Hello,

We build lighting trucks for emergency services and road crews. For the next series we want a tethered lighting quadcopter that can also lift a customer's payload. It will be fed by the ground station in our truck. We expect to take 100 a year. It is professional equipment in the middle price range: cost counts, but reliability comes first.

It must lift 20 kg of payload. Our hanger has four M5 bolts on a 300 x 70 mm rectangle and needs an outlet of 60 V, 15 A on an XT60 plug. The aircraft also needs at least 140 W of its own dimmable LED light, shining down.

Our tether brings 800 V DC at up to 16 A, with an earth core and a pilot pair. It hangs with 100 N at working height and can jerk with 300 N. When we put 24 V on the pilot pair, all rotors must lose power. If the tether fails, our 60 V backup battery must take over so that the pilot can land. The battery weighs 6.8 kg, measures 173 x 110 x 243 mm and has a QS12 plug.

The landing pad is 2.2 m square, rotors included. In the truck the machine gets a bay 0.9 m square and 0.8 m high, and one person must pack it by hand, without tools. Without payload and battery it may weigh 24 kg at most.

It works outdoors for 24 hours at a stretch, in rain, in wind of up to 15 m/s and between -20 and 50 °C.

Please propose a design, and tell us openly where it is weak.

Regards

## Design

**What the rotors have to hold up**

I set a mass budget of 18.5 kg. In aluminium, the pieces add up to an estimated 21.3 kg, and I size for that. With payload and battery this is 48.1 kg, or 472 N. The tether adds 100 N, so each rotor hovers at 572 / 4 = 143 N. For gusts and climbing I want nearly twice that: 265 N a rotor, taken as 270 N for the structure.

**Design decisions**

1. **Large rotors.** Rotors of 300 mm radius could stand close enough together for rigid arms to fit the bay. But ideal hover power grows as the radius shrinks: against 444 mm by 444 / 300 = 1.48. The shafts would need 11.2 kW instead of 7.6 kW, or about 14 kW of supply at 79 % efficiency, and the tether gives only 800 V x 16 A = 12.8 kW. So I take 444 mm. The axes lie 770 mm from the centre, and neighbouring tips clear by 1,089 - 888 = 201 mm. With four rotors, a failed drive brings the aircraft down, so it needs a parachute that by itself cuts all drives and opens when one fails or the stop is used aloft, and fenced-off ground below. A parachute beyond about 1 kg also needs stronger motors, and together they may add no more than 2.7 kg.

2. **Arms that fold sideways.** Rigid arms make a frame 1.2 m square, too large for the bay. Folded upward, an outer arm of 440 mm would reach 565 + 440 = 1,005 mm, above the 0.8 m limit. So each arm swings 139° about an upright bolt 390 mm out, and its two blades turn inward along it. A clip on the next arm then holds the drive's nose.

3. **A union nut at the fold.** The hinge tongue needs 0.2 mm of play, which would let the rotor rock if the hinge carried the thrust. An M52 x 3 sleeve draws two flat faces together instead. There the moment is 270 N x 0.35 m = 95 N m. An over-centre latch would be quicker, but pulls on one side only. Six turns free the arm, and a sprung pawl stops the sleeve from backing off.

4. **Aluminium arms.** The inner arm is a 40 mm rounded square of 6061 with a 1.5 mm wall. Outside the hub it is weakest at the lamp lead's hole, 207 mm out: 270 N x 0.563 m = 152 N m over 1.8 cm³ gives 85 MPa, against a yield near 240 MPa. The hole's edge can see three times as much, so its fatigue life must be worked out before release, and the hole moved to the arm's side if that is short. The outer arm is a 40 x 1.5 mm tube of 7075. Carbon would be lighter, but aluminium can be sawn, drilled and anodised, and the mass limit allows it.

5. **One moulded hub.** Two plates with clamp blocks would need no mould, but would leave the electronics in the rain. A PA6-GF30 body has four sockets that hold 76 mm of each arm in epoxy. A 3 mm ring of 7075 on the socket roofs takes the arms' bending as compression, and the floor takes the pull. Steel bolts run through metal sleeves, so the nylon is not squeezed.

6. **Direct drive.** At 143 N a rotor turns at about 2,830 rpm and needs 6.4 N m. The motor is rated at 6.5 N m, and 12.2 N m at peak, against 12.1 N m at 265 N and 3,800 rpm. A gear would add wear to a 24-hour duty. The lower 6902 bearing takes the lift. Its catalogue rating is near 4.3 kN, against an equivalent load of about 0.3 kN from the hover's lift and the 60 N of spring preload.

7. **Blades on posts.** At 3,800 rpm each blade pulls with 2,850 N. Its bushed eye turns on a 10 mm post milled in one with the clamp. A disc spring under each root gives steady drag without loading the root with the screw's preload.

8. **Four converter bricks.** A full hover takes 4 x 6.4 N m x 296 rad/s = 7.6 kW at the shafts. At 79 % efficiency, and with 0.2 kW for lamps and avionics, that is an estimated 163 A at 60 V; three 3 kW bricks give 150 A. Four give 200 A. The payload adds 15 A, charging 5 A and thin air at 50 °C about 10 A, which makes 193 A. A parachute and motors of 2.7 kg more would add about 11 A and exceed the 200 A, so the drives must be made more efficient and the current measured. They sit on four finned sinks that form an air duct, so cooling air and rain pass the 12 V fans, but no part at 60 or 800 V. The box hangs under the tray, near the tether eye.

9. **Changeover and stop.** One module joins battery and converter through an ideal diode. It also holds a latching main switch, which the pilot pair opens. Avionics are fed ahead of that switch, so telemetry stays on.

10. **Light under the arms.** The space below the middle belongs to converter, tether and payload. Four 40 W lamps therefore hang under the inner arms.

11. **Tray and legs.** A 3 mm plate of 7075 carries the battery on top and the payload's bolts outside the converter box. It hangs on four splayed 20 mm legs with pinned clamps. Payload, battery, converter and a tether jerk come to about 600 N, or 150 N a leg when shared evenly.

12. **Leads through the fold.** Two power leads and a signal lead run inside a 16 mm conduit through the 21 mm bore of the hinge plug. Loose turns in the outer tube hold 180 mm of slack, of which folding the arm takes 115 mm. Plugs in the tube's end let a drive come off whole.

**How 100 a year are made**

- Moulded: hub, blades and motor guards, whose shapes repay a tool; they need draft and even walls. The skid boots are pressed in rubber.
- Formed: the lid, vacuum-formed in ASA over one male tool.
- Printed in PA12: clips, collars, lamp hangers, leg sockets, tees and tray clamps. They need no tool; slit bands and lead-ins absorb their tolerance.
- Turned or milled: hinge fittings, lock sleeves and motor parts. Bearing seats are finished in one chucking.
- Sawn: arms, legs and skids from tube; heat sinks and motor mounts from their own extrusions.
- Laser-cut: tray, top plate, avionics deck, converter case and copper busbars, the last two also folded.
- Bought: stators, magnets, bearings, controller boards, bricks, changeover module, fans, avionics, connectors and fasteners.

**Order of assembly and service**

1. Bond the arms into the hub, then the bolt sleeves and top plate.
2. Build both skids with their legs and bolt them under the hub.
3. Add clips, lamp hangers and hinge fittings. Fit each outer arm, its sleeve and its catch, then the floodlamp.
4. Build each drive on the bench, slide it onto its tube, locate it with two screws and pinch it. Plug the leads and add the guard.
5. Build the converter, bolt it to the tray, and bolt the tray to the legs.
6. Fit the distribution board, avionics and lid.
7. Fit the blades last, in weighed pairs.

For service, the bus leads part at a connector on the rear left leg, and each lamp is unplugged as it is lowered.

**Check against the brief**

- 20 kg payload: met on thrust, 1,060 N against 572 N. Hover torque has only about 2 % in hand; motor heat, and the printed clamps and leg sockets that carry the load, are to be tested.
- Payload bolts and outlet: met, with M5 holes on 300 x 70 mm and a 60 V XT60 socket rated 30 A.
- Light: met in rating, 160 W, dimmable. The lamps dim themselves at 70 °C, so full light in air of 50 °C is to be tested.
- Tether supply: by estimate about 14 A of the 16 A in a hover with the payload's outlet in use. In gusts the bricks can give 12 kW, which keeps to 12.8 kW only at 94 % efficiency or better. Their maker must confirm that, or their output be limited.
- Tether jerk: the bar above the eye sees 300 N x 200 mm / 4 = 15 N m, or about 170 MPa at its hole, against a yield near 500 MPa. The whole path up to the legs is to be tested.
- Stop: met in the circuit; to be tested.
- Battery: it fits, with its straps in the outer slots, and overhangs the tray by about 1 mm. A QS12 socket stands beside it. The buyer must still tell its capacity and discharge current: at 60 V a hover takes about 163 A, full thrust about 400 A. Takeover and time in the air are to be tested.
- Pad: met, 1.98 m square at most, of 2.2 m.
- Bay: met, about 0.77 m square with the blades laid along the arms, and 0.72 m high, of 0.9 m and 0.8 m.
- Packing by hand: met for the aircraft itself; catch, sleeve, blades and clip need no tool. Unbolting a payload does, until locking hand nuts are found for its bolts. Whether one person can lift up to 24 kg into the bay is to be tried.
- Mass: 21.3 kg by estimate, over my own budget. Parachute and stronger motors may bring it to the 24 kg limit, so it is to be weighed with them and all leads.
- 24 hours, rain, wind and temperature: to be tested.
- Price: not costed; quotes for 100 a year are needed before release.

**Weak spots**

- Full thrust needs about 19 kW at the shafts, more than the converter's 12 kW. Without the battery fitted, that reserve is not there. Nor can it then survive a tether failure, so the flight controller refuses to arm until the changeover module reports a charged battery.
- A hand-tight sleeve does not preload the fold enough to keep its faces shut all round. The sleeve carries the tension, and wear there needs a trial. That trial must also set the hours after which sleeves and outer arms are replaced, and the hub with its bonded arms and hinge sockets, before one gives way aloft.
- Blade fatigue in moist nylon under wind has still to be tested. A broken blade is thrown, so that test must set the hours after which blades are changed.
- The motors are open; only their bearings are sealed, so rain can reach windings and magnets. The windings are therefore sealed in resin, and the magnets have epoxy over their nickel. This may cost cooling, so motor heat is to be tested with both.
- A broken tether sends no stop, because the battery must take over. The radio's kill output opens the main switch instead.
- The tether eye hangs 115 mm above the ground, so a deep payload needs a raised stand. The payload must also straddle the converter box and leave the tether free.

**Before release**

A safe descent after a failed drive or a stop aloft is missed: the model that follows has no parachute. Still to be worked out are a canopy for up to 51 kg, its trigger, a mount that takes the opening jerk and keeps the lines clear of the rotors, and any stronger motors. The replacement hours have still to come from the trials above. Both hold up release, as do the fatigue life at the arm's hole, the drives' efficiency and the quotes; mass, hover torque, supply current and folded height above exclude the parachute.

design.py (build123d, millimetres) builds the pieces and their assembly, and ends with product, the parts list, where each made piece names the folder of its shop programs. Its other words: bodies: what moves as one, the first standing still; joins: how the copies of a body hold; joints: a tree, each at 0 in the pose drawn; stops: copies that meet at the end of a range; cables: drawn only; order: each copy with the way it comes from, and how far; show: about six seconds of the product at work; limbs: a latch, tab or flap that bends as part of its piece; carries: the load of its use; yearly: how many are made in a year; spec: the ratings, loads, sizes and flows of such a product; drives: what moves each axis; tools: tool points with their payload; balances: it walks, flies, swims or balances. Part 1 of 5:

FILE: design.py
"""Tethered lighting quadcopter, 20 kg payload: X frame with four folding arms, skids and an onboard converter."""
import math
from functools import cache

from build123d import *


# ---- Layout. Along an arm, x runs from the centre of the craft and z from the arm's axis
ARM_Z = 565
ARM_ANGLES = (315, 45, 135, 225)  # front right, rear right, rear left, front left
QUARTERS = ((1, -1), (1, 1), (-1, 1), (-1, -1))  # their signs in x and y
ROTOR_X = 770
ROTOR_TURNS = (94, 87, 88, 88)
BLADE_LAGS = ((0, 0), (0, 0), (0, 0), (4, 0))
ROTOR_HANDS = (-1, 1, -1, 1)  # 1 turns anticlockwise, seen from above
CLEAR = {3: 3.4, 4: 4.5, 5: 5.5, 6: 6.6}
PITCH = {3: 0.5, 4: 0.7, 5: 0.8, 6: 1.0}
LEAD_IN, PLASTIC_FIT = 0.5, 0.3
BAND_FIT, CLAMP_FIT, CLAMP_LEAD_IN = 0.1, 0.2, 1  # of the slit bands, which spring open, and of the grips, before they are pinched

# ---- Hub and lid, from the hub's underside
HUB_Z, HUB_H, HUB_WALL = 519, 75, 3
HUB_CORNERS = ((135, 54), (142, 96), (62, 176))
HUB_BEVEL_H, HUB_BEVEL_IN = 21, 16
DRAFT = math.tan(math.radians(1))
SOCKET_Z = ARM_Z - HUB_Z
SOCKET_FLOOR, SOCKET_MOUTH, SOCKET_SIZE, SOCKET_WINDOW = 92, 168.4, 47, 32
SOCKET_RIB_Y, SOCKET_RIB_W, SOCKET_RIB_FIT = 6, 2, 0.1
ARM_BOLTS, ARM_SLEEVE, SLEEVE_HOLE, WIDE_WASHER = (107, 137), (5.3, 8, 78), 8.2, (5.3, 15, 1.2)
GRILLE_SLOTS, GRILLE_PITCH, GRILLE_W, GRILLE_Y = 10, 10.4, 4.5, 166
RIB_H, RIB_ROOT, WELL = 24, 2.8, 96
SOCKET_TOP = SOCKET_Z + SOCKET_SIZE / 2
TOP_PLATE_T, TOP_PLATE_OUTSIDE, TOP_PLATE_OPENING = 3, ((96, 55), (111, 98), (98, 111), (55, 96)), (146, 35)
LID_SCREWS = [(sx * x, sy * y) for x, y in ((72, 141), (125, 43)) for sx in (1, -1) for sy in (1, -1)]
TOWER, BOSS_D, INSERT_D = 15, 8.5, 4
WHIP_AT, WHIP_D, WHIP_L, WHIP_THREAD = (108, 16), 8, 95, 6.35
FEED_HOLE, FEED_HOLE_D = (-100, 0), 28
LID_T, LID_SEAT, LID_DECK, LID_CROWN, LID_NOSE = 2, 77, 15, 50, 20
RIDGE_FOOT, RIDGE_TOP, RIDGE_R = 61, 52, 3.5
GASKET_T, LID_WASHER, LID_HOLE = 3, (3.1, 7, 0.8), 4

# ---- Boards and avionics in the hub
BOARD_Z, BOARD_T, BOARD_ACROSS = 9, 2, 132
BOARD_HOLES = [(36, 0), (0, 58), (-36, 0), (0, -58)]
ARM_PLUG_R, ARM_PLUG, ARM_PLUG_PITCH, LAMP_PLUG_R, SMALL_PLUG = 44, (10, 22, 28), 11, 58, (5.2, 10.2, 18)
BUS_PADS, PLUG_PIN = ((-52, 11), (-52, -11)), 5.2
PAYLOAD_FUSE, PAYLOAD_FEED, FEED_PLUG, FEED_PITCH, FEED_PIN = (47, 0), (58, 0), (8.2, 15.6, 24), 7.2, 4.3  # beside the deck, where a hand reaches them
SMALL_PITCH, SMALL_PIN, BUS_HOLE = 5, 1.6, 7.2
DECK_POST, DECK, DECK_T, DECK_SLOT = 65, (84, 240), 1.5, (17, 50)
PAD_T = 3
CONTROLLER, RECEIVER, RADIO, REGULATOR = (54, 68, 22), (56, 46, 14), (36, 50, 16), (30, 50, 16)
RECEIVER_AT, RADIO_AT, REGULATOR_AT = (0, -92), (-20, 92), (22, 92)

# ---- Inner arm and what is clamped on it
ARM_SIZE, ARM_R, ARM_WALL, ARM_END = 40, 12, 1.5, 378
ARM_FIT, ARM_PORT_D, COAX_HOLE = 0.2, 10, 6
COLLAR_D, COLLAR_L, COLLAR_RIBS = 59, 15, 36
HANGER_XS, HANGER_W, HANGER_WALL, HANGER_SEAT = (225, 349), 13, 6, 26
HANGER_PINCH_Z, HANGER_SLIT_Y, SLIT, TAPPING_HOLE, PILOT_D = -26.5, 6, 2, 3.2, 2.3
FLOOD_X, FLOOD, FLOOD_TOP, FLOOD_SCREW_Z = 292, (200, 44, 12), -30, -3.4
FLOOD_WINDOW, FLOOD_WELL, FLOOD_LEAD_X, FLOOD_TAP = (190, 38, 2), (184, 32, 5.5), 207, 9
FLOOD_BEAD = (2, 1)  # channel under the window's rim for its bead of silicone, which lets the window swell with the heat
FLOOD_GROOVES, FLOOD_GROOVE, FLOOD_LAND = (-10, -5, 0, 5, 10), (3, 4), 8
LED_BOARD, LED_PITCH, LED_SOCKET = (152, 28, 1.6), 15, (5, 5, 1.5)
LAMP_PLUG, LAMP_THREAD = (6.5, 20), (5, 0.5, 4.5)  # across, long; M5 x 0.5 and its length
CLIP_X, CLIP_Y, CLIP_T, CLIP_KNUCKLE, CLIP_H = 292, -39, 13, 16, 40
CLIP_BORE, CLIP_WALL, CLIP_MOUTH, CLIP_HORN = 40.5, 4.5, 33, 12
CLIP_FLARE, CLIP_WASHER_GAP = (0.6, 3), 0.6
CLIP_WASHER = (4.3, 9, CLIP_WASHER_GAP + 0.1)
BAND_FROM, BAND_TO, BAND_WALL, BAND_SCREW_X = -21, 14, 3.5, -12
BAND_PINCH_X, BAND_EAR = 7, (8, 18, 9)
MAST_X, MAST_D, MAST_BORE, MAST_L, MAST_BOSS_D, MAST_BOSS_H = 281, 14, 10, 79, 19.6, 11
CUP_Z, CUP_D, CUP_H, CUP_SOCKET, ANTENNA_D, ANTENNA_H = 88, 32, 20, 11, 25, 44

# ---- Fold: x from the hinge
HINGE_X, HINGE_Y, FOLD_ANGLE = 390, 30, 139
CUFF_FROM, CUFF_SIZE, CUFF_BOLTS = -65, 46, (-55, -26)
BLOCK_HALF, BLOCK_T, BLOCK_R = 26, 20, 6
KNUCKLE_GROOVE_Z, KNUCKLE_GROOVE_R, KNUCKLE_GROOVE_DEPTH = 18, 2, 0.5
BREAK_X, CABLE_BORE, CABLE_Y, CABLE_CHAMFER = 30, 30, -3.5, 1
LOCK_D, LOCK_PITCH, LOCK_FROM, LOCK_RELIEF_D, LOCK_CHAMFER = 52, 3, 14.5, 48, 1.5
FLANGE_D, FLANGE_FROM, FLANGE_TO = 48.4, 11.5, 50
TONGUE_H, TONGUE_PLAY, TONGUE_IN, KNUCKLE_R, HEEL, SLOT_FLOOR, SLOT_R = 20, 0.2, 14, 8.5, 14, 13, 4.5
HINGE_D, HINGE_L, HINGE_HEAD, HINGE_EYE, HINGE_SEAT, CUFF_HOLE, CATCH_TAP = 8, 50, 13, 8.1, 14, 4.1, 9
PLUG_D, PLUG_END, PLUG_FLOOR, PLUG_BORE = 44.5, 84, 36, 21
PLUG_PIN_X, PLUG_PIN_D, PLUG_PIN_L, PLUG_PIN_HOLE = 44, 4, 6, 3.98
SLEEVE_X, SLEEVE_L, SLEEVE_D, SLEEVE_NOSE_D, SLEEVE_TAPER = 13, 66, 59, 50, 30
SLEEVE_FLUTES, FLUTE_D, FLUTE_DEPTH, FLUTE_L, SLEEVE_TURNS, SLEEVE_OFF = 32, 10, 0.5, 39.5, 6, 9
SLEEVE_THREAD_L, SLEEVE_RELIEF, SLEEVE_CORE = 19, 5, 48.75
NOTCH_W, NOTCH_DEPTH, NOTCH_L, NOTCH_R = 3, 2, 5, 0.75
CATCH_SCREW_Z, CATCH_T, CATCH_W = 15, 2, 18
FINGER_Z = SLEEVE_D / 2 - BLOCK_HALF + 0.5
FINGER_FROM, FINGER_TO, FINGER_W, FINGER_TAB, FINGER_LIFT = -6, 20, 14, 3, 5
TOOTH_FROM, TOOTH_DEPTH, TOOTH_PLAY = 14, 1.25, 0.2
# A clip stops square to the folded arm of its neighbour, with its ring on that arm's axis
CLIP_SHUT = 180 - FOLD_ANGLE
CLIP_REACH = HINGE_Y + (HINGE_Y - CLIP_X) * math.cos(math.radians(CLIP_SHUT)) + (HINGE_X + CLIP_Y) * math.sin(math.radians(CLIP_SHUT))

# ---- Outer arm and drive: x from the rotor axis
TUBE_D, TUBE_WALL, TUBE_END = 40, 1.5, 23
DRIVE_PLUG_X, DRIVE_PLUG_L, POWER_PLUG_D, SIGNAL_PLUG_D, DRIVE_PLUG_ANGLES = -50, 30, 8, 6, (-72, -108, -140)
MOUNT_L, MOUNT_RING, MOUNT_TOP, MOUNT_PLATE, MOUNT_PAD, MOUNT_KEEL, MOUNT_SLIT = 50, 23, 30, (65, 5), 24.6, (16, 30.5), 3
MOUNT_WAY, MOUNT_PILOT, MOUNT_LIP_D = 21, 1.5, 38.4
MOUNT_BORE, PINCH_XS, PINCH_Z, KEEL_GROOVES, KEEL_GROOVE = TUBE_D + 0.04, (-14, 14), -26, (-21.5, -6, 0, 6, 21.5), 3
MOTOR_SCREWS, MOTOR_TAP = [(x, y) for x in (-12, 12) for y in (-28.5, 28.5)], 10
BEARING_BORE, BEARING_D, BEARING_W, BALL_CIRCLE, BALL_D, BEARING_ZS = 15, 28, 7, 21.5, 3, (36, 59)  # 6902-2RS C3
BEARING_PRESS, BEARING_SLIP, BEARING_SPRING = 0.005, 0.01, (23, 27.6, 1.5)  # shaft k5, lower seat K6, upper seat H6
CARRIER_D, CARRIER_Z, CARRIER_T, CARRIER_BOSS_D, CARRIER_PLAY = 103, 37, 5, 70, 0.06
STATOR_BORE, STATOR_D, STATOR_Z, STATOR_H, STATOR_SLOTS, POLES = 60, 96, 45.5, 20, 36, 40
RING_D, RING_BORE, RING_Z, RING_TOP, RING_PRESS = 104, 101, 43.5, 66, 0.09
CAP_D, CAP_Z, CAP_H, CAP_T, CAP_RIM_R, CAP_BOSS_R, CAP_BOSS_Z, CAP_HUB_R = 107, 63.5, 11.5, 2.5, 48.5, 21, 67, 9
WINDOWS, WINDOW_CUTTER, WINDOW_R, WINDOW_Z, WINDOW_H = 18, 16, 55.3, 4, 5
TRIM_SCREWS = [(x, y) for x in (-30, 30) for y in (-30, 30)]  # in the cap's top; washers under them balance the bell
SHAFT_SEAT_D, SHAFT_HEAD_D, SHAFT_HEAD_H, SHAFT_TAP, RETAINER_T = 16, 20, 2.5, 14, 2.5
CLAMP_SCREWS = [(x, y) for x in (-9, 9) for y in (-12, 12)]
PIVOT_X, CLAMP_T, CLAMP_SEAT, POST_D, STOP_D, STOP_Y, COVER_T = 36, 7, 10.7, 10, 8, 16, 5
CLAMP_RELIEF_X, CLAMP_RELIEF, CLAMP_RECESS, STOP_H, PIVOT_TAP = 30, 3, 3, 21.5, 13
ROOT_R, ROOT_T, ROOT_NECK, WASHER_D, WASHER_T = 15, 12, 20, 22, 1
ROOT_LAND, EDGE_SHARE, ROOT_FADE = 5.6, 0.02, 24
BLADE_BUSH, POST_PLAY, COVER_RECESS, COVER_SEAT = (POST_D, 12, ROOT_T), 0.04, 3, POST_D + 0.1
BLADE_SPRING, BLADE_SPRING_H, BLADE_SHIM = (10.2, 20, 0.5), 0.8, (10.2, WASHER_D, 0.5)  # disc spring DIN 2093 C 20, 1.15 high when free
SPACER = (BEARING_BORE + 0.1, 18, BEARING_ZS[1] - BEARING_ZS[0] - BEARING_W)
RETAINER = (5.3, 18, RETAINER_T)
BLADE_WASHER = (POST_D + 0.3, WASHER_D, WASHER_T)
CLAMP_Z = CAP_Z + CAP_H
SHIM_Z = CLAMP_Z + CLAMP_SEAT + BLADE_SPRING_H
BLADE_Z = SHIM_Z + BLADE_SHIM[2] + WASHER_T + ROOT_T / 2
COVER_Z = BLADE_Z + ROOT_T / 2 + WASHER_T
POST_H = COVER_Z + COVER_RECESS - CLAMP_Z
# Blade stations from the pivot: x, leading edge y and z, trailing edge y and z, thickness, edge land, camber
BLADE = [(ROOT_NECK, ROOT_R, 0, -ROOT_R, 0, ROOT_T, ROOT_LAND, 0), (32, 19, 2.5, -18.5, -2.3, 9.6, 3.8, 0.3),
         (46, 27, 8.5, -29, -9.5, 6.8, 2.2, 1.2), (62, 32, 11, -38, -14, 5.4, 1.4, 2.4), (80, 35, 12, -40, -15, 4.6, 1, 3), (105, 36, 12, -38, -14, 4.3, 1, 3.2),
         (150, 34, 11, -34, -10.5, 4.2, 1, 3.2), (205, 30, 9.5, -29, -6.5, 3.8, 1, 2.8), (260, 25, 8.5, -25, -3, 3.3, 1, 2.3),
         (318, 20, 7, -22, -1, 2.8, 1, 1.8), (364, 15, 6, -19, 0, 2.4, 1, 1.3), (387, 12, 4.5, -18, -0.5, 2.2, 1, 1),
         (399, 10, 3, -18, -5, 2.2, 1, 1.2), (408, 7, 0, -18, -13.5, 2.2, 1, 1.5)]
ROOT_WEB, ROOT_GROOVE, ROOT_BRIDGE, ROOT_SLOT = 4, (9.4, 11), 160, 2.4  # the bridge is the angle that the groove leaves out
ROOT_SLOTS = ((7, -9.5, 46, 0), (11, -3.2, 49, 4), (11, 2.7, 55, 6.5), (7, 9.3, 60, 7), (41, 19.5, 22, 12))  # x, y, length, angle
GUARD_WALL, GUARD_BOTTOM, GUARD_NOSE, GUARD_NOTCHES = 2, -26, 57, (-108, -90, -72, -28, -10, 10, 28, 72, 90, 108)
GUARD_RIM, GUARD_TAIL = [(-48, 40), (-51, 29), (-60, 27), (-61, 19), (-86, 19)], [(-85.5, 16), (-61, -9), (-41, GUARD_BOTTOM - 1)]
# Guard stations: x, half width above and below
GUARD_KEEL = [(-90, 31, 25), (-65, 33.2, 25), (-40, 34.8, 25), (-15, 35.8, 25), (5, 36, 25), (22, 35.3, 24.7), (36, 32, 23.3), (47.8, 23.5, 18.5)]
GUARD_BOWL = [(50.8, CARRIER_Z), (50.1, 27), (47.6, 18), (42, 11), (28, 6)]
GUARD_SCREWS = [(sx * 31, sy * 34) for sx in (1, -1) for sy in (1, -1)]
GUARD_HOLE_D, GUARD_TAB, NOSE_D, NOSE_FROM = 7, 3.5, 40, 49.5
LAMP_X, LAMP_BOARD_D, LAMP_BOARD_T, LENS_D, LENS_SEAT, LENS_ROOM = 47.4, 30, 1.6, 35, 31, 27
ESC_X, ESC, ESC_Z, ESC_WALL, ESC_FIN_H, ESC_FINS = -113, (118, 50, 20), 21, 2.5, 5, 9
ESC_EARS, ESC_EAR_T, ESC_SCREW_X, ESC_SCREW_Z, ESC_BOARD_Z = [(-43, y) for y in (-14, 14)], 3.5, -140, 25.5, 30
ESC_FIN_FROM, ESC_FIN_PITCH, ESC_FIN_GAP, ESC_LEAD_NOTCH, TIE_X = -118, 5, 3, (39, 11), -150
ESC_RIBS, ESC_RIB_H, ESC_RIB_PITCH, ESC_RIB_GAP = 4, 1.5, 12, 8
PHASE_PITCH, PHASE_SOCKET, PHASE_X = 7, (6.5, 14), -62

# ---- Landing gear and tray
SKID_X, SKID_D, SKID_WALL, SKID_HALF = 299, 18, 1.5, 288
BOOT_D, BOOT_L, BOOT_END, BOOT_BORE = 33, 70, 6, SKID_D - 0.8
LEG_Y, LEG_D, LEG_WALL, LEG_SPLAY, LEG_FROM, LEG_L = 66, 20, 1.5, 20.5, 12, 513
TEE_L, TEE_H, TEE_D, TEE_BOLT, TEE_HOLE, CROSS_SEAT = 34, 42, 25, 27, 3.2, 14.5
GRIP_D, GRIP_EAR, GRIP_EAR_W, GRIP_POCKET, GRIP_SLIT = 27, 16, 13, 2.2, 1.5
LEG_FLANGE_T, LEG_SOCKET_L, LEG_BOLT = 5.5, 46, (104, 36)
LEG_CROSS = LEG_FROM + LEG_L - 12  # the cross bolt by which the load hangs in flight, up the leg
TRAY_Z, TRAY_T, TRAY_CORNERS = 272, 3, ((188, 90), (140, 90), (118, 121))
TRAY_SCREW_X, TRAY_SCREW_Y, TRAY_BLOCK_X, TRAY_GRIP = 175, 7, 168, (6, 46)
TRAY_PIN, TRAY_PIN_Z = (4, 26), 25
PAYLOAD_HOLES = [(x, y) for x in (-150, 150) for y in (-35, 35)]  # M5, for the payload's hanger
STRAP_YS, STRAP_X, STRAP_W, STRAP_T = (-55, 48), 84, 20, 1.5
STOP_L, STOP_FOOT, STOP_HIGH, STOP_T, STOP_SCREWS = 226, 15, 25, 3, (-108, -36, 36, 108)
SOCKET_PINCH, TRAY_PINCHES = -LEG_SOCKET_L + 9, (15, 35)
STOP_Y_AT, STOP_SCREW_Y, SUNK_HEAD = TRAY_CORNERS[-1][1] + STOP_T, 114.5, 6.72  # the head of an ISO 10642 M3
BATTERY_SOCKET_AT, BATTERY_SOCKET, BATTERY_SOCKET_HOLES = (-129, 88), (26, 36, 32), (-7, 7)
BATTERY_MOUTH, BATTERY_POLE_Y = (12, 10), 8  # across, deep
BATTERY_SCREWS = [(BATTERY_SOCKET_AT[0], BATTERY_SOCKET_AT[1] + y) for y in BATTERY_SOCKET_HOLES]
CONNECTOR, CONNECTOR_Z, CONNECTOR_TURN, CONNECTOR_POLE_X, LEG_TIE_ZS = (30, 24, 70), 385, 235, 7, (-30, 10)
LEG_PLUG, LEG_PLUG_ZS = (9, 17, 40), (414, 402)

# ---- Converter
BOX_HALF, BOX_END, BOX_Z, BOX_TOP, BOX_FLANGE, BOX_T, BOX_R, BOX_COVER_T = 105, 115, 146, 266, 127, 1.5, 1.5, 1
BOX_GASKET_T, BOX_GAP, BOX_SPACER, BOX_DRAINS, DRAIN_D = 1.5, 1, (5.3, 10, 4), ((-90, 88), (90, -88)), 4
STUD_SHIM, LIP_SHIM, BOX_COVER_Z = (5.3, 10, BOX_GAP), (3.1, 6, BOX_GAP), BOX_TOP + BOX_GAP
BOX_STUDS = [(x, y) for x in (-118, 118) for y in (-60, 60)]
LIP_HALF, LIP_DEPTH, LIP_SCREWS, GUSSET_H = 92, 17, [(x, y) for y in (-105, 105) for x in (-60, 60)], 16
LIP_RELIEF, CLINCH_HOLE = 2, 4.2
DUCT_Z, VENT_H, VENTS = 208, 42, ((-70.5, 29), (-38, 28), (0, 24), (38, 28), (70.5, 29))
SINK_L, SINK_FROM, SINK_TO, SINK_H, SINK_BASE, FIN_T, FIN_PITCH = 180, 0.1, 87.5, 27, 4, 1.1, 5
SINK_PORTS, SINK_PORT_Z, SINK_TAP = (18, 84), 24, 10
SINK_Y, SINK_POST = SINK_L / 2 - BOX_END, 2 * BOX_END - SINK_L
BRICK_X, BRICK, BRICK_HOLES = 43.5, (61, 117, 13), [(x, y) for x in (-25.4, 25.4) for y in (-53.3, 53.3)]  # full brick, on thermal paste
BRICK_STUD, BRICK_OUTPUTS, BRICK_INPUT_Y, UPPER_BRICK_Y = 4, (24, 44), -44, -23  # outputs: minus, plus
BAR_W, BAR_T, BAR_R, BAR_WEB_X, BAR_JOG_Z, BAR_TAB_W = 12, 2, 2, 94, 32, 16
BAR_Z = SINK_H + BRICK[2] + BRICK_STUD
# The changeover module, from the middle of the air duct
CHANGEOVER, CHANGEOVER_FROM, CHANGEOVER_INPUT, CHANGEOVER_NOTCH = (164, 48, 26), 37, (66, 48), (28, 22)
CHANGEOVER_LEDGE, LEDGE_Z, TERMINAL_Y, TERMINAL_TAP = (17, 9), 38.5, 94, 9
CHANGEOVER_SCREWS = [*[(BRICK_X + x, -UPPER_BRICK_Y + y) for x, y in BRICK_HOLES if y > 0], (BRICK_X + BRICK_HOLES[0][0], 43)]  # on each upper heat sink
POWER_LUG, LUG_BARREL, LUG_AXIS, TERMINAL_WASHER = (6.4, 14, 2.5), (9, 12, 28), 3.5, (6.4, 14, 1.5)  # barrel: across, from, to
BRICK_PLUG, BRICK_POLE, INPUT_PLUG, INPUT_PLUG_Y = (28, 12, 8), 6, (16, 44, 22), -66
FAN_XS, FAN, FAN_HOLES = (-53, 0, 53), (50, 25), ((-20, -20), (20, 20))
FAN_DUCT_WALL, FAN_DUCT_LAP, FAN_LEAD_Y, FAN_LEAD_HOLE, DUCT_DRAIN, DUCT_DRAIN_X = 1.6, 4, 95, 3, (16, 2), 26.5
GLAND_XS, GLAND_Z, GLAND_D = (-75, -45, -15, 15), 250, 16  # plus and minus of the battery, and of the bus
CONTROL_GLAND_X, CONTROL_GLAND_D = 45, 12
EYE_AT, INLET_AT, INLET_D, EARTH_AT = (0, -9), (0, -55), 20, (0, -88)
TETHER_BAR, EARTH_WASHER, TOOTHED_WASHER, LUG_T = (200, 40, 4), (4.3, 8, 0.5), (3.2, 6, 0.4), 0.8


# ======== Helpers

def flat_shape(points, plane=Plane.XY, radius=0):
    with BuildSketch(plane) as shape:
        Polygon(*points, align=None)
        if radius:
            fillet(shape.vertices(), radius)
    return shape.sketch


def half_section(profile):
    """A profile of (radius, z), ready to revolve about z."""
    return flat_shape(profile, Plane.XZ)


def arm_section(size, plane=Plane.YZ):
    """The inner arm's rounded square, grown evenly to that size."""
    with BuildSketch(plane) as shape:
        RectangleRounded(size, size, ARM_R + (size - ARM_SIZE) / 2)
    return shape.sketch


def arm_bore(size, start, end):
    """A band's bore along x for an arm of that size, with a lead-in at each end."""
    bore, mouth = (arm_section(size + BAND_FIT + 2 * lead, Plane.YZ.offset(start)) for lead in (0, CLAMP_LEAD_IN))
    with BuildPart() as room:
        extrude(bore, (end - start) / 2)
        extrude(mouth, CLAMP_LEAD_IN, taper=45)
        extrude(mouth, -5)
        mirror(about=Plane.YZ.offset((start + end) / 2))
    return room.part


def four_ways(corners):
    """An outline mirrored about x and y, from its corners in the first quadrant."""
    upper = [*corners, *[(-x, y) for x, y in reversed(corners)]]
    return [*upper, *[(-x, -y) for x, y in upper]]


def turned_by(point, degrees):
    c, s = math.cos(math.radians(degrees)), math.sin(math.radians(degrees))
    return (point[0] * c - point[1] * s, point[0] * s + point[1] * c)


def rod(start, end, d):
    start, end = Vector(start), Vector(end)
    return Solid.make_cylinder(d / 2, (end - start).length, Plane(start, z_dir=end - start))


def tapered_block(centre, length, width, z0, z1, slope=DRAFT, turn=0):
    """A block of that size at z0, which narrows toward z1 by the draft."""
    less = 2 * slope * abs(z1 - z0)
    with BuildPart() as block:
        for z, cut in ((z0, 0), (z1, less)):
            with BuildSketch(Plane.XY.offset(z)), Locations(centre):
                Rectangle(length - cut, width - cut, rotation=turn)
        loft(ruled=True)
    return block.part


def tapered_boss(centre, d, z0, z1):
    """A round boss of diameter d at z1, with draft toward its root at z0."""
    with BuildPart() as boss:
        with Locations((*centre, min(z0, z1))):
            radii = (d / 2 + DRAFT * abs(z1 - z0), d / 2)
            Cone(*(radii if z1 > z0 else radii[::-1]), abs(z1 - z0), align=ON_FLOOR)
    return boss.part


def hexagon_prism(flats, height):
    with BuildPart() as prism:
        with BuildSketch():
            RegularPolygon(flats / 2, 6, major_radius=False)
        extrude(amount=height)
    return prism.part


def pointing(at, way):
    """A place at that point, with its z along that way."""
    return Plane(origin=at, z_dir=way).location


ON_FLOOR = (Align.CENTER, Align.CENTER, Align.MIN)
HANGING = (Align.CENTER, Align.CENTER, Align.MAX)


# ======== Hub and lid

def hub_outline(inset, z):
    with BuildSketch(Plane.XY.offset(z)) as shape:
        Polygon(*four_ways(HUB_CORNERS), align=None)
        if inset:
            offset(amount=-inset, kind=Kind.INTERSECTION)
    return shape.sketch


def round_the_hub(*shapes):
    return [shape.rotate(Axis.Z, angle) for angle in ARM_ANGLES for shape in shapes]


def towers(size, top):
    """Square towers under the lid's screws, each set square to the wall beside it."""
    foot = size + 2 * DRAFT * HUB_H
    return [tapered_block((x, y), foot, foot, 0, top, turn=45 * (abs(y) > abs(x))) for x, y in LID_SCREWS]


@cache
def hub_skin():
    lean = DRAFT * (HUB_H - HUB_BEVEL_H)
    with BuildPart() as skin:
        loft([hub_outline(lean + HUB_BEVEL_IN, 0), hub_outline(lean, HUB_BEVEL_H), hub_outline(0, HUB_H)], ruled=True)
        add([tapered_boss(at, BOSS_D, HUB_H, LID_SEAT + LID_DECK - LID_T) for at in LID_SCREWS])
    return skin.part


@cache
def socket_housing():
    """The outside of one arm socket, standing on the floor."""
    top, half = SOCKET_TOP, SOCKET_SIZE / 2
    with BuildPart() as housing:
        with BuildSketch(Plane.YZ.offset(SOCKET_FLOOR - 6)) as section:
            Polygon((-half - DRAFT * top, 0), (half + DRAFT * top, 0), (half, top), (-half, top), align=None)
            fillet(section.vertices().group_by(Axis.Y)[-1], ARM_R + 3.5)
        extrude(amount=SOCKET_MOUTH - SOCKET_FLOOR + 8)
        end = SOCKET_FLOOR - 2.6
        extrude(flat_shape([(end - 8, -1), (end - DRAFT * top, -1), (end, top + 1), (end - 8, top + 1)], Plane.XZ), 40, both=True, mode=Mode.SUBTRACT)
    return housing.part


@cache
def hub_room():
    """The room inside the hub, between sockets, towers, bosses and the straight ribs that stiffen its floor."""
    lean = DRAFT * (HUB_H - HUB_BEVEL_H)
    rib_x, (tower_x, tower_y) = 2 * GRILLE_PITCH, LID_SCREWS[0]
    end, well = turned_by((WELL, SOCKET_SIZE / 2 - 1), 45)
    ribs = [((0, s * y), 2 * x, 0) for s in (1, -1) for x, y in ((end, well), (tower_x - 7, tower_y))]
    ribs += [((x, s * (well + 45)), 90, 90) for s in (1, -1) for x in (-rib_x, rib_x)]
    with BuildPart() as room:
        loft([hub_outline(lean + HUB_BEVEL_IN + 1.5, HUB_WALL), hub_outline(lean + HUB_WALL, HUB_BEVEL_H + 1), hub_outline(HUB_WALL, HUB_H)], ruled=True)
        add(round_the_hub(socket_housing()), mode=Mode.SUBTRACT)
        add(towers(TOWER, HUB_H), mode=Mode.SUBTRACT)
        add([tapered_block(centre, length, RIB_ROOT, 0, RIB_H, DRAFT * 0.55, turn) for centre, length, turn in ribs], mode=Mode.SUBTRACT)
        add([tapered_boss(at, BOSS_D, 0, BOARD_Z) for at in BOARD_HOLES], mode=Mode.SUBTRACT)
    return room.part


@cache
def socket_coring():
    """Ribbed pockets under one socket; the outer five open through the bevel."""
    half, top = SOCKET_SIZE / 2 - 1.9, SOCKET_Z - 12
    with BuildPart() as coring:
        edges = (SOCKET_FLOOR - 2, *ARM_BOLTS, 149)
        for start, end in zip(edges, edges[1:]):
            add(tapered_block(((start + end) / 2, 0), end - start - 1.4, 2 * half, 0, top))
        for y in (-18.4, -9.2, 0, 9.2, 18.4):
            add(tapered_block((157.75, y), 15.5, 7, 0, top))
        for x in ARM_BOLTS:
            add(tapered_boss((x, 0), SLEEVE_HOLE + 5.5, top, 0), mode=Mode.SUBTRACT)
        extrude(arm_section(SOCKET_SIZE - 0.5, Plane.YZ.offset(SOCKET_FLOOR - 6)).moved(Pos(0, 0, SOCKET_Z)), 90, mode=Mode.SUBTRACT)
    return coring.part


@cache
def socket_bore():
    """One arm socket as its side core forms it: cable window, shoulder, drafted bore, and eight ribs that centre the arm in its bed of epoxy."""
    end, crest = SOCKET_MOUTH + 2, (ARM_SIZE + SOCKET_RIB_FIT) / 2
    grow = 2 * 0.55 * DRAFT * (end - SOCKET_FLOOR)
    rib = [(SOCKET_FLOOR, crest), (SOCKET_MOUTH - 4, crest), (SOCKET_MOUTH - 1, crest + 1.2), (SOCKET_FLOOR, crest + 1.2)]
    ribs = [extrude(flat_shape(rib, Plane.XZ.offset(s * SOCKET_RIB_Y)), SOCKET_RIB_W / 2, both=True, mode=Mode.PRIVATE) for s in (1, -1)]
    with BuildPart() as bore:
        for (x0, size0), (x1, size1) in (((SOCKET_FLOOR - 5, SOCKET_WINDOW), (SOCKET_FLOOR, SOCKET_WINDOW + 0.2)),
                                         ((SOCKET_FLOOR, ARM_SIZE + PLASTIC_FIT), (end, ARM_SIZE + PLASTIC_FIT + grow))):
            loft([arm_section(size0, Plane.YZ.offset(x0)), arm_section(size1, Plane.YZ.offset(x1))], ruled=True)
        add([each.rotate(Axis.X, turn) for each in ribs for turn in range(0, 360, 90)], mode=Mode.SUBTRACT)
    return bore.part.moved(Pos(0, 0, SOCKET_Z))


def hub_pin_holes():
    """Holes for the threaded inserts of lid and board."""
    top = LID_SEAT + LID_DECK - LID_T
    return [rod((*at, HUB_H), (*at, top), INSERT_D) for at in LID_SCREWS] + [rod((*at, 2.5), (*at, BOARD_Z), INSERT_D) for at in BOARD_HOLES]


def leg_bolts():
    return [(sx * LEG_BOLT[0], sy * LEG_BOLT[1]) for sx, sy in QUARTERS]


def hub_coring():
    """What the lower half of the mould forms: socket pockets, the insides of the towers, both grilles and the floor's holes."""
    grille = [((k - (GRILLE_SLOTS - 1) / 2) * GRILLE_PITCH, side * GRILLE_Y) for k in range(GRILLE_SLOTS) for side in (1, -1)]
    return [*round_the_hub(*socket_coring().solids()), *round_the_hub(*[tapered_boss((x, 0), SLEEVE_HOLE, 0, SOCKET_Z - 19) for x in ARM_BOLTS]),
            *towers(TOWER - 5.6, HUB_H - HUB_WALL), *[tapered_block(at, GRILLE_W + 0.4, 11, 0, HUB_BEVEL_H + 3) for at in grille],
            *[rod((*at, 0), (*at, HUB_WALL), CLEAR[5]) for at in leg_bolts()], *[rod((*at, 0), (*at, HUB_WALL), d) for at, d in ((FEED_HOLE, FEED_HOLE_D), (WHIP_AT, CLEAR[6]))]]


@cache
def hub_moulding():
    with BuildPart() as hub:
        add(hub_skin())
        add(hub_room(), mode=Mode.SUBTRACT)
        add([*hub_coring(), *round_the_hub(socket_bore()), *hub_pin_holes()], mode=Mode.SUBTRACT)
    return hub.part


def make_hub():
    with BuildPart() as hub:
        add(hub_moulding())
        add(round_the_hub(*[rod((x, 0, SOCKET_Z), (x, 0, HUB_H), SLEEVE_HOLE) for x in ARM_BOLTS]), mode=Mode.SUBTRACT)
    return hub.part


def arm_bolts():
    return [turned_by((x, 0), angle) for angle in ARM_ANGLES for x in ARM_BOLTS]


def make_top_plate():
    """A closed ring on the roofs of the four sockets. It takes the arms' bending as compression, 1.5 kN a side at full thrust, and the hub's floor takes the pull.
    The sleeves of the arm bolts are bonded in it as shear pins, and the distribution board passes through its opening."""
    across, corner = TOP_PLATE_OPENING
    with BuildPart() as plate:
        with BuildSketch():
            add(flat_shape(four_ways(TOP_PLATE_OUTSIDE), radius=10))
            RectangleRounded(across, across, corner, mode=Mode.SUBTRACT)
            with Locations(*arm_bolts()):
                Circle(SLEEVE_HOLE / 2, mode=Mode.SUBTRACT)
        extrude(amount=TOP_PLATE_T)
    return plate.part


@cache
def lid_form(under, below=0):
    """The lid as a solid, that far under its outer skin: skirt, flat rim, faceted wings and the crowned ridge."""
    deck, nose, steep = LID_DECK - under, HUB_CORNERS[-1][1] - 1.5, 0.9 * under  # steep walls thin as they are drawn
    with BuildPart() as form:
        levels = [hub_outline(steep - below * 0.1, -below), hub_outline(1.1 + steep, 11 - under * 0.4), hub_outline(4.5 + under * 0.25, deck)]
        loft(levels, ruled=True)
        loft([flat_shape(four_ways([(117 - under / 5, 26), (56, 140 - under / 5)]), Plane.XY.offset(deck - 0.5)),
              flat_shape(four_ways([(62, 12), (40, 53)]), Plane.XY.offset(deck + 15))], ruled=True)
        with BuildPart(mode=Mode.PRIVATE) as ridge:
            with BuildSketch(Plane.YZ):
                with BuildLine():
                    ends = [(s * (nose - 6 - under / 2), LID_NOSE - under) for s in (1, -1)]
                    feet = [(s * (nose - 3.6 - 0.6 * steep), deck - 1) for s in (1, -1)]
                    ThreePointArc(ends[0], (0, LID_CROWN - under), ends[1])
                    Polyline(ends[1], feet[1], feet[0], ends[0])
                make_face()
            extrude(amount=RIDGE_FOOT + 5, both=True)
            foot, top = RIDGE_FOOT - 0.75 * steep, RIDGE_TOP - steep
            extrude(flat_shape([(-foot, deck - 1), (foot, deck - 1), (top, LID_CROWN + 1), (-top, LID_CROWN + 1)], Plane.XZ), nose, both=True, mode=Mode.INTERSECT)
            fillet([e for e in ridge.edges() if e.center().Z > deck], RIDGE_R - under)
        add(ridge.part)
    return form.part


def make_lid():
    with BuildPart() as lid:
        add(lid_form(0))
        add(lid_form(LID_T, 1), mode=Mode.SUBTRACT)
        add([rod((*at, LID_DECK - 4), (*at, LID_DECK + 2), LID_HOLE) for at in LID_SCREWS], mode=Mode.SUBTRACT)
    return lid.part


def make_lid_gasket():
    # Foam, squeezed by a third under the lid's edge. It keeps rain out; the hub breathes and drains through its grilles
    with BuildPart() as gasket:
        extrude(hub_outline(0, 0), GASKET_T)
        extrude(hub_outline(HUB_WALL + 1, 0), GASKET_T, mode=Mode.SUBTRACT)
    return gasket.part


def make_grommet(hole, wall, bore, lip):
    r = hole / 2
    with BuildPart() as grommet:
        revolve(half_section([(bore / 2, -lip), (r + lip, -lip), (r + lip, 0), (r, 0), (r, wall), (r + lip, wall), (r + lip, wall + lip), (bore / 2, wall + lip)]), Axis.Z)
    return grommet.part


def make_distribution_board():
    with BuildPart() as board:
        with BuildSketch():
            RegularPolygon(BOARD_ACROSS / 2, 8, major_radius=False, rotation=22.5)
            with Locations(*BOARD_HOLES):
                Circle(1.6, mode=Mode.SUBTRACT)
            with Locations(*[turned_by((ARM_PLUG_R, s * ARM_PLUG_PITCH / 2), angle) for angle in ARM_ANGLES for s in (1, -1)]):
                Circle(PLUG_PIN / 2 + 0.1, mode=Mode.SUBTRACT)
            with Locations(*BUS_PADS):
                Circle(BUS_HOLE / 2, mode=Mode.SUBTRACT)
            with Locations(*[Pos(*at) * Rot(0, 0, turn) for at, turn in SMALL_PLUGS]), GridLocations(0, SMALL_PITCH, 1, 2):
                Circle(SMALL_PIN / 2 + 0.1, mode=Mode.SUBTRACT)
            with Locations(PAYLOAD_FEED), GridLocations(0, FEED_PITCH, 1, 2):
                Circle(FEED_PIN / 2 + 0.1, mode=Mode.SUBTRACT)
        extrude(amount=BOARD_T)
    return board.part


def make_arm_plug():
    # A mated XT90 pair, keyed by its two bevels
    with BuildPart() as plug:
        Box(*ARM_PLUG, align=ON_FLOOR)
        chamfer(plug.edges().filter_by(Axis.Z).group_by(Axis.Y)[0], 3)
        with Locations((0, 0, 14)):
            Box(12, 24, 0.6, mode=Mode.SUBTRACT)
            Box(8, 15, 0.6)
        with GridLocations(0, ARM_PLUG_PITCH, 1, 2):
            Cylinder(PLUG_PIN / 2, BOARD_T + 1, align=HANGING)
    return plug.part


def make_board_plug(size, pitch, pin):
    # A mated XT30 or XT60 pair
    with BuildPart() as plug:
        Box(*size, align=ON_FLOOR)
        chamfer(plug.edges().filter_by(Axis.Z).group_by(Axis.Y)[0], 1.5)
        with GridLocations(0, pitch, 1, 2):
            Cylinder(pin / 2, BOARD_T + 1, align=HANGING)
    return plug.part


def make_whip_antenna():
    with BuildPart() as whip:
        r = WHIP_D / 2
        revolve(half_section([(0, -9), (WHIP_THREAD / 2, -9), (WHIP_THREAD / 2, 0), (r + 1, 0), (r + 1, 28), (r, 31), (r - 1, WHIP_L - 2), (r - 2.5, WHIP_L), (0, WHIP_L)]), Axis.Z)
    return whip.part


def make_avionics_deck():
    with BuildPart() as deck:
        with BuildSketch():
            RectangleRounded(*DECK, 10)
            with Locations(*BOARD_HOLES):
                Circle(CLEAR[3] / 2, mode=Mode.SUBTRACT)
            with GridLocations(2 * DECK_SLOT[0], 2 * DECK_SLOT[1], 2, 2):
                RectangleRounded(20, 24, 5, mode=Mode.SUBTRACT)
            with Locations((0, 0), RECEIVER_AT):
                RectangleRounded(26, 26, 6, mode=Mode.SUBTRACT)
            with Locations(RADIO_AT, REGULATOR_AT):
                RectangleRounded(18, 34, 6, mode=Mode.SUBTRACT)
        extrude(amount=DECK_T)
    return deck.part


def make_damping_pad():
    with BuildPart() as pad:
        with BuildSketch():
            RectangleRounded(CONTROLLER[0] - 2, CONTROLLER[1] - 2, 4)
        extrude(amount=PAD_T)
    return pad.part


def make_module(size):
    """A bought electronics case with a row of keyed sockets in each end."""
    with BuildPart() as module:
        Box(*size, align=ON_FLOOR)
        fillet(module.edges().filter_by(Axis.Z), 3)
        chamfer(module.edges().group_by(Axis.Z)[-1], 1)
        with Locations((0, 0, size[2] / 2)), GridLocations(size[0] / 3.6, size[1], 3, 2):
            Box(size[0] / 5, 5, 5, mode=Mode.SUBTRACT)
    return module.part


# ======== Inner arm

def make_inner_arm():
    """Origin at its inner end."""
    with BuildPart() as arm:
        extrude(arm_section(ARM_SIZE), ARM_END - SOCKET_FLOOR)
        extrude(arm_section(ARM_SIZE - 2 * ARM_WALL), ARM_END - SOCKET_FLOOR, mode=Mode.SUBTRACT)
        add([rod(start, end, d) for start, end, d in inner_arm_holes()], mode=Mode.SUBTRACT)
    return arm.part


def inner_arm_holes():
    half = ARM_SIZE / 2
    holes = [((x, 0, half), (x, 0, -half), SLEEVE_HOLE) for x in ARM_BOLTS]
    holes += [((CLIP_X + BAND_SCREW_X, half, 0), (CLIP_X + BAND_SCREW_X, half - 6, 0), PILOT_D)]
    holes += [((HINGE_X + x, half, 0), (HINGE_X + x, -half, 0), CUFF_HOLE) for x in CUFF_BOLTS]
    holes += [((MAST_X, 0, half), (MAST_X, 0, half - 6), COAX_HOLE), ((FLOOD_LEAD_X, 0, -half), (FLOOD_LEAD_X, 0, 6 - half), ARM_PORT_D)]
    return [((a[0] - SOCKET_FLOOR, *a[1:]), (b[0] - SOCKET_FLOOR, *b[1:]), d) for a, b, d in holes]


def make_arm_collar():
    r = COLLAR_D / 2
    with BuildPart() as collar:
        revolve(half_section([(0, 0), (r, 0), (r, COLLAR_L - 4), (r - 3.5, COLLAR_L), (0, COLLAR_L)]), Axis.Z)
        with Locations((0, 0, 2)), PolarLocations(r, COLLAR_RIBS):
            Box(2, 2.2, COLLAR_L, align=ON_FLOOR, mode=Mode.SUBTRACT)
        extrude(arm_section(ARM_SIZE + PLASTIC_FIT, Plane.XY), COLLAR_L, mode=Mode.SUBTRACT)
        chamfer(collar.faces().sort_by(Axis.Z)[0].inner_wires().edges(), CLAMP_LEAD_IN)
    return collar.part


def lamp_hanger(size):
    """A slit band, pinched on the arm by a screw under it; its legs are screwed to the floodlamp's sides."""
    half, foot, screw_z = size / 2 + HANGER_WALL, FLOOD_TOP - 8, FLOOD_TOP + FLOOD_SCREW_Z
    with BuildPart() as hanger:
        with BuildSketch(Plane.YZ) as band:
            Polygon((-half, foot), (half, foot), (half, half), (-half, half), align=None)
            fillet(band.vertices().group_by(Axis.Y)[-1], half - 7)
            with Locations((0, FLOOD_TOP)):
                Rectangle(FLOOD[1], 30, align=(Align.CENTER, Align.MAX), mode=Mode.SUBTRACT)
            with Locations((HANGER_SLIT_Y, FLOOD_TOP)):
                Rectangle(SLIT, 30, mode=Mode.SUBTRACT)
        extrude(amount=HANGER_W / 2, both=True)
        add(arm_bore(size, -HANGER_W / 2, HANGER_W / 2), mode=Mode.SUBTRACT)
        with Locations(*[(0, y, z) for y in (-half, half) for z in (-17, -6, 5)]):
            Box(HANGER_W - 7, 3, 9, mode=Mode.SUBTRACT)
        with Locations((0, 0, half)):
            Box(HANGER_W - 7, 2 * half, 3, mode=Mode.SUBTRACT)
        for y, d in ((0, CLEAR[3]), (HANGER_SEAT, 6.2)):
            add([rod((0, s * y, screw_z), (0, s * (half + 1), screw_z), d) for s in (1, -1)], mode=Mode.SUBTRACT)
        add([rod((0, HANGER_SLIT_Y, HANGER_PINCH_Z), (0, y, HANGER_PINCH_Z), d) for y, d in ((half, TAPPING_HOLE), (-12, PILOT_D))], mode=Mode.SUBTRACT)
    return hanger.part


def make_inner_lamp_hanger():
    return lamp_hanger(ARM_SIZE)


def make_outer_lamp_hanger():
    return lamp_hanger(CUFF_SIZE)


def flood_grooves():
    """As (y, x at which the cutter stops): the three in the middle leave a land for the plug's seal."""
    return [(y, FLOOD_LEAD_X - FLOOD_X + FLOOD_LAND if abs(y) < FLOOD_LAND else -FLOOD[0] / 2 - 2) for y in FLOOD_GROOVES]


def make_floodlamp_body():
    """Origin in the middle of its finned back."""
    length, width, height = FLOOD
    with BuildPart() as body:
        with BuildSketch():
            RectangleRounded(length, width, 4)
        extrude(amount=-height)
        with BuildSketch():
            for y, end in flood_grooves():
                with Locations((end + length, y)):
                    SlotCenterToCenter(2 * length, FLOOD_GROOVE[0])
        extrude(amount=-FLOOD_GROOVE[1], mode=Mode.SUBTRACT)
        for x, y, depth in (FLOOD_WINDOW, FLOOD_WELL):
            with BuildSketch(Plane.XY.offset(-height)):
                RectangleRounded(x, y, 4.5)
            extrude(amount=depth, mode=Mode.SUBTRACT)
        with BuildSketch(Plane.XY.offset(FLOOD_WINDOW[2] - height)):
            RectangleRounded(*FLOOD_WINDOW[:2], 4.5)
            offset(amount=-FLOOD_BEAD[0], mode=Mode.SUBTRACT)
        extrude(amount=FLOOD_BEAD[1], mode=Mode.SUBTRACT)
        add(rod((FLOOD_LEAD_X - FLOOD_X, 0, 0), (FLOOD_LEAD_X - FLOOD_X, 0, -height), LAMP_THREAD[0]), mode=Mode.SUBTRACT)
        add([rod((x - FLOOD_X, s * width / 2, FLOOD_SCREW_Z), (x - FLOOD_X, s * (width / 2 - FLOOD_TAP), FLOOD_SCREW_Z), 3) for x in HANGER_XS for s in (1, -1)], mode=Mode.SUBTRACT)
    return body.part


def make_floodlamp_window():
    with BuildPart() as window:
        with BuildSketch():
            RectangleRounded(FLOOD_WINDOW[0] - 0.6, FLOOD_WINDOW[1] - 0.6, 4.5)
        extrude(amount=FLOOD_WINDOW[2])
    return window.part


def make_led_strip():
    """It ends short of the plug's hole, so that the three wires come up beside it and plug into the socket on its face."""
    length, _, thick = LED_BOARD
    with BuildPart() as strip:
        Box(*LED_BOARD, align=HANGING)
        with Locations((0, 0, -thick)), GridLocations(LED_PITCH, 13, 10, 2):
            Box(7, 7, 1, align=HANGING)
        with Locations(((LED_SOCKET[0] - length) / 2, 0, -thick)):
            Box(*LED_SOCKET, align=HANGING)
    return strip.part

def make_lamp_plug():
    """A mated pair that stands on the lamp's back and reaches up into the arm; it is undone when the lamp is lowered."""
    (across, length), (thread_d, _, thread_l) = LAMP_PLUG, LAMP_THREAD
    r, stud = across / 2, thread_d / 2
    with BuildPart() as plug:
        revolve(half_section([(0, -thread_l), (stud, -thread_l), (stud, 0), (r + 1, 0), (r + 1, 2), (r, 2), (r, length - 4), (r - 0.7, length), (0, length)]), Axis.Z)
    return plug.part


def make_clip_clamp():
    """A slit band, located by a screw in the arm's side and pinched under the arm, with two lugs whose horns stop the clip. Origin on the arm's axis, beside the pivot."""
    half, side = CLIP_T / 2, -ARM_SIZE / 2 - 1
    horn = [(x, y + CLIP_Y) for x, y in (turned_by(p, -CLIP_SHUT) for p in ((CLIP_HORN, -half - 4), (CLIP_HORN, -half), (0, -half)))]
    with BuildPart() as clamp:
        extrude(arm_section(ARM_SIZE + 2 * BAND_WALL, Plane.YZ.offset(BAND_FROM)), BAND_TO - BAND_FROM)
        extrude(arm_section(ARM_SIZE + 2 * BAND_WALL + 2), 1, both=True, mode=Mode.SUBTRACT)
        extrude(arm_section(ARM_SIZE + 2 * BAND_WALL - 2.4), 1, both=True)
        for s in (1, -1):
            with BuildSketch(Plane.XY.offset(s * CLIP_KNUCKLE / 2)):
                Polygon((-half - 5, side + 8), (-half - 5, CLIP_Y - 4), *horn, (0, CLIP_Y), (0, CLIP_Y + half), (BAND_TO, CLIP_Y + half), (BAND_TO, side + 8), align=None)
                with Locations((0, CLIP_Y)):
                    Circle(half - 0.2)
            extrude(amount=(CLIP_H - CLIP_KNUCKLE) / 2, dir=(0, 0, s))
        with Locations((BAND_PINCH_X, 0, FLOOD_TOP + 0.5)):
            Box(*BAND_EAR, align=ON_FLOOR)
        add(arm_bore(ARM_SIZE, BAND_FROM, BAND_TO), mode=Mode.SUBTRACT)
        Box(60, SLIT, -FLOOD_TOP, align=HANGING, mode=Mode.SUBTRACT)
        add([rod((BAND_PINCH_X, 0, HANGER_PINCH_Z), (BAND_PINCH_X, s * BAND_EAR[1] / 2, HANGER_PINCH_Z), d) for s, d in ((1, TAPPING_HOLE), (-1, PILOT_D))], mode=Mode.SUBTRACT)
        add([rod((BAND_SCREW_X, 0, 0), (BAND_SCREW_X, ARM_SIZE, 0), TAPPING_HOLE), rod((0, CLIP_Y, -CLIP_H), (0, CLIP_Y, CLIP_H), CLEAR[4])], mode=Mode.SUBTRACT)
    return clamp.part


def make_mast_clamp():
    x = MAST_X - CLIP_X
    with BuildPart() as clamp:
        add(make_clip_clamp())
        add(rod((x, 0, ARM_SIZE / 2 + 2), (x, 0, ARM_SIZE / 2 + MAST_BOSS_H), MAST_BOSS_D))
        add(rod((x, 0, 0), (x, 0, ARM_SIZE), MAST_D + PLASTIC_FIT), mode=Mode.SUBTRACT)
    return clamp.part


def make_stowage_clip():
    """Swings out over the round nose of the neighbouring pod, once that arm is folded; a wave washer in its pivot keeps it there. Origin on its pivot."""
    half, root, ring, mouth = CLIP_T / 2, CLIP_T / 2 + 0.5, CLIP_BORE / 2, CLIP_MOUTH / 2
    flare, flare_l = CLIP_FLARE
    with BuildPart() as clip:
        with BuildSketch(Plane.XZ):
            Polygon((root, -CLIP_H / 2), (28, -15), (CLIP_REACH - 14, -16), (CLIP_REACH - 14, 16), (28, 15), (root, CLIP_H / 2), align=None)
            with Locations((CLIP_REACH, 0)):
                Circle(ring + CLIP_WALL)
            for s in (1, -1):
                Polygon(*[(CLIP_REACH + x, s * z) for x, z in ((10, mouth), (31, mouth), (30, mouth + 10), (10, mouth + 5))][::s], align=None)
            with Locations((CLIP_REACH, 0)):
                Circle(ring, mode=Mode.SUBTRACT)
            Polygon(*[(CLIP_REACH + x, z) for x, z in ((0, -mouth), (14, -mouth), (38, -mouth - 10), (38, mouth + 10), (14, mouth), (0, mouth))],
                    align=None, mode=Mode.SUBTRACT)
            with Locations((22.5, 0)), GridLocations(9, 7.2, 3, 4):
                Rectangle(6, 4.8, mode=Mode.SUBTRACT)
        extrude(amount=half, both=True)
        with Locations(pointing((CLIP_REACH, -half, 0), (0, 1, 0))):
            Cone(ring + flare, ring - flare, 2 * flare_l, align=ON_FLOOR, mode=Mode.SUBTRACT)
        with BuildSketch(Plane.XY.offset(-CLIP_KNUCKLE / 2)):
            Circle(half - 0.5)
            Rectangle(root + 1, CLIP_T - 1, align=(Align.MIN, Align.CENTER))
            Circle(2.15, mode=Mode.SUBTRACT)
        extrude(amount=CLIP_KNUCKLE - CLIP_WASHER_GAP)
    return clip.part


def make_mast():
    with BuildPart() as mast:
        Cylinder(MAST_D / 2, MAST_L, align=ON_FLOOR)
        Cylinder(MAST_BORE / 2, MAST_L, align=ON_FLOOR, mode=Mode.SUBTRACT)
    return mast.part


def make_antenna_cup():
    r, mast, antenna = CUP_D / 2, (MAST_D + PLASTIC_FIT) / 2, (ANTENNA_D + PLASTIC_FIT) / 2
    with BuildPart() as cup:
        revolve(half_section([(mast, 0), (r - 1.5, 0), (r, 1.5), (r, CUP_H - 1), (r - 1, CUP_H), (antenna, CUP_H),
                              (antenna, CUP_SOCKET + 3), (MAST_BORE / 2, CUP_SOCKET + 3), (MAST_BORE / 2, CUP_SOCKET), (mast, CUP_SOCKET)]), Axis.Z)
        with PolarLocations(r, 20):
            Box(1.6, 2, 7, align=ON_FLOOR, mode=Mode.SUBTRACT)
    return cup.part


def make_antenna():
    with BuildPart() as antenna:
        Cylinder(ANTENNA_D / 2, ANTENNA_H + CUP_H - CUP_SOCKET - 3, align=ON_FLOOR)
        fillet(antenna.edges().sort_by(Axis.Z)[-1], 2.5)
        Cylinder(4, 8, align=HANGING)  # SMA socket
    return antenna.part


# ======== Fold

def stub_profile():
    """From its butt face, as (radius, x): thread M52 x 3 for the lock sleeve, and its relief."""
    r, relief = LOCK_D / 2, LOCK_RELIEF_D / 2
    return [(r - LOCK_CHAMFER, BREAK_X), (r, BREAK_X - LOCK_CHAMFER), (r, LOCK_FROM), (relief, LOCK_FROM), (relief, BLOCK_T / 2)]


def block_section():
    """The hinge block, seen along the arm, as far as the hinge's axis."""
    with BuildSketch(Plane.YZ) as block:
        Polygon((-BLOCK_HALF, -BLOCK_HALF), (HINGE_Y, -BLOCK_HALF), (HINGE_Y, BLOCK_HALF), (-BLOCK_HALF, BLOCK_HALF), align=None)
        fillet(block.vertices().group_by(Axis.X)[0], BLOCK_R)
    return block.sketch


def tongue_slot():
    with BuildSketch(Plane.XZ.offset(-SLOT_FLOOR)) as slot:
        with Locations((-BLOCK_T / 2, 0)):
            Rectangle(BREAK_X + BLOCK_T + 2, TONGUE_H + TONGUE_PLAY, align=(Align.MIN, Align.CENTER))
        fillet(slot.vertices().group_by(Axis.X)[0], SLOT_R)
    return slot.sketch


def knuckle_grooves():
    """One round each knuckle, as a ball cutter leaves it."""
    radius = BLOCK_T / 2 + KNUCKLE_GROOVE_R - KNUCKLE_GROOVE_DEPTH
    with BuildPart() as groove:
        with BuildSketch(Plane.XZ), Locations((radius, 0)):
            Circle(KNUCKLE_GROOVE_R)
        revolve(axis=Axis.Z, revolution_arc=180)
        with Locations(*[pointing((s * radius, 0, 0), (0, -1, 0)) for s in (1, -1)]):
            Sphere(KNUCKLE_GROOVE_R, arc_size1=0, align=ON_FLOOR)
    return [groove.part.moved(Pos(0, HINGE_Y, s * KNUCKLE_GROOVE_Z)) for s in (1, -1)]


def make_hinge_socket():
    """The fitting on the inner arm. Origin on the arm's axis, beside the hinge."""
    half, floor = BLOCK_T / 2, ARM_END - HINGE_X
    with BuildPart() as socket:
        extrude(arm_section(CUFF_SIZE, Plane.YZ.offset(CUFF_FROM)), -half - CUFF_FROM)
        extrude(block_section(), half, both=True)
        add(rod((0, HINGE_Y, -BLOCK_HALF), (0, HINGE_Y, BLOCK_HALF), BLOCK_T))
        add(knuckle_grooves(), mode=Mode.SUBTRACT)
        revolve(flat_shape([(x, r) for r, x in [*stub_profile(), (0, half), (0, BREAK_X)]], Plane.XZ), Axis.X)
        extrude(arm_section(ARM_SIZE + ARM_FIT, Plane.YZ.offset(CUFF_FROM)), floor - CUFF_FROM, mode=Mode.SUBTRACT)
        chamfer(socket.faces().sort_by(Axis.X)[0].inner_wires().edges(), LEAD_IN)
        add(rod((floor, CABLE_Y, 0), (BREAK_X, CABLE_Y, 0), CABLE_BORE), mode=Mode.SUBTRACT)
        chamfer(socket.faces().sort_by(Axis.X)[-1].inner_wires().edges(), CABLE_CHAMFER)
        extrude(tongue_slot(), CUFF_SIZE / 2 - SLOT_FLOOR, dir=(0, 1, 0), mode=Mode.SUBTRACT)
        with Locations((0, CUFF_SIZE / 2, 0)):
            Box(2 * BREAK_X + 2, 20, TONGUE_H + TONGUE_PLAY, align=(Align.CENTER, Align.MIN, Align.CENTER), mode=Mode.SUBTRACT)
        add(rod((0, HINGE_Y, -BLOCK_HALF), (0, HINGE_Y, BLOCK_HALF), HINGE_D), mode=Mode.SUBTRACT)
        add(rod((0, HINGE_Y, HINGE_L - BLOCK_HALF), (0, HINGE_Y, BLOCK_HALF), HINGE_SEAT), mode=Mode.SUBTRACT)
        add([rod((x, -CUFF_SIZE, 0), (x, CUFF_SIZE, 0), CUFF_HOLE) for x in CUFF_BOLTS], mode=Mode.SUBTRACT)
        add([rod((0, -BLOCK_HALF, z), (0, CATCH_TAP - BLOCK_HALF, z), 3) for z in (-CATCH_SCREW_Z, CATCH_SCREW_Z)], mode=Mode.SUBTRACT)
    return socket.part


def tongue_outline():
    """Tongue, knuckle, and the heel that meets the cuff when the arm is folded."""
    drop, slant = CUFF_SIZE / 2 - HINGE_Y, KNUCKLE_R / math.sqrt(2)
    heel = [(x, y + HINGE_Y) for x, y in (turned_by(p, -FOLD_ANGLE) for p in ((-HEEL, drop + 4), (-HEEL, drop), (-2, drop)))]
    with BuildSketch() as tongue:
        with Locations((0, HINGE_Y)):
            Circle(KNUCKLE_R)
        Polygon((-slant, HINGE_Y - slant), (HINGE_Y - 2 * slant - TONGUE_IN, TONGUE_IN), (BREAK_X, TONGUE_IN), (BREAK_X, HINGE_Y - 2),
                (FLANGE_FROM, HINGE_Y - 2), *heel, align=None)
        fillet(tongue.vertices().sort_by_distance((0, HINGE_Y + KNUCKLE_R, 0))[0], 5.5)
    return tongue.sketch


def plug_outside():
    """From its open end, as (radius, x): nose, and the flange by which the lock sleeve draws it against the socket."""
    nose, flange = PLUG_D / 2, FLANGE_D / 2
    return [(nose - LEAD_IN, PLUG_END), (nose, PLUG_END - LEAD_IN), (nose, FLANGE_TO), (flange - 0.3, FLANGE_TO), (flange, FLANGE_TO - 0.3), (flange, BREAK_X)]


def plug_inside():
    seat, way = (TUBE_D + ARM_FIT) / 2, PLUG_BORE / 2
    return [(seat + LEAD_IN, PLUG_END), (seat, PLUG_END - LEAD_IN), (seat, PLUG_FLOOR), (way + CABLE_CHAMFER, PLUG_FLOOR), (way, PLUG_FLOOR - CABLE_CHAMFER),
            (way, BREAK_X + CABLE_CHAMFER), (way + CABLE_CHAMFER, BREAK_X)]
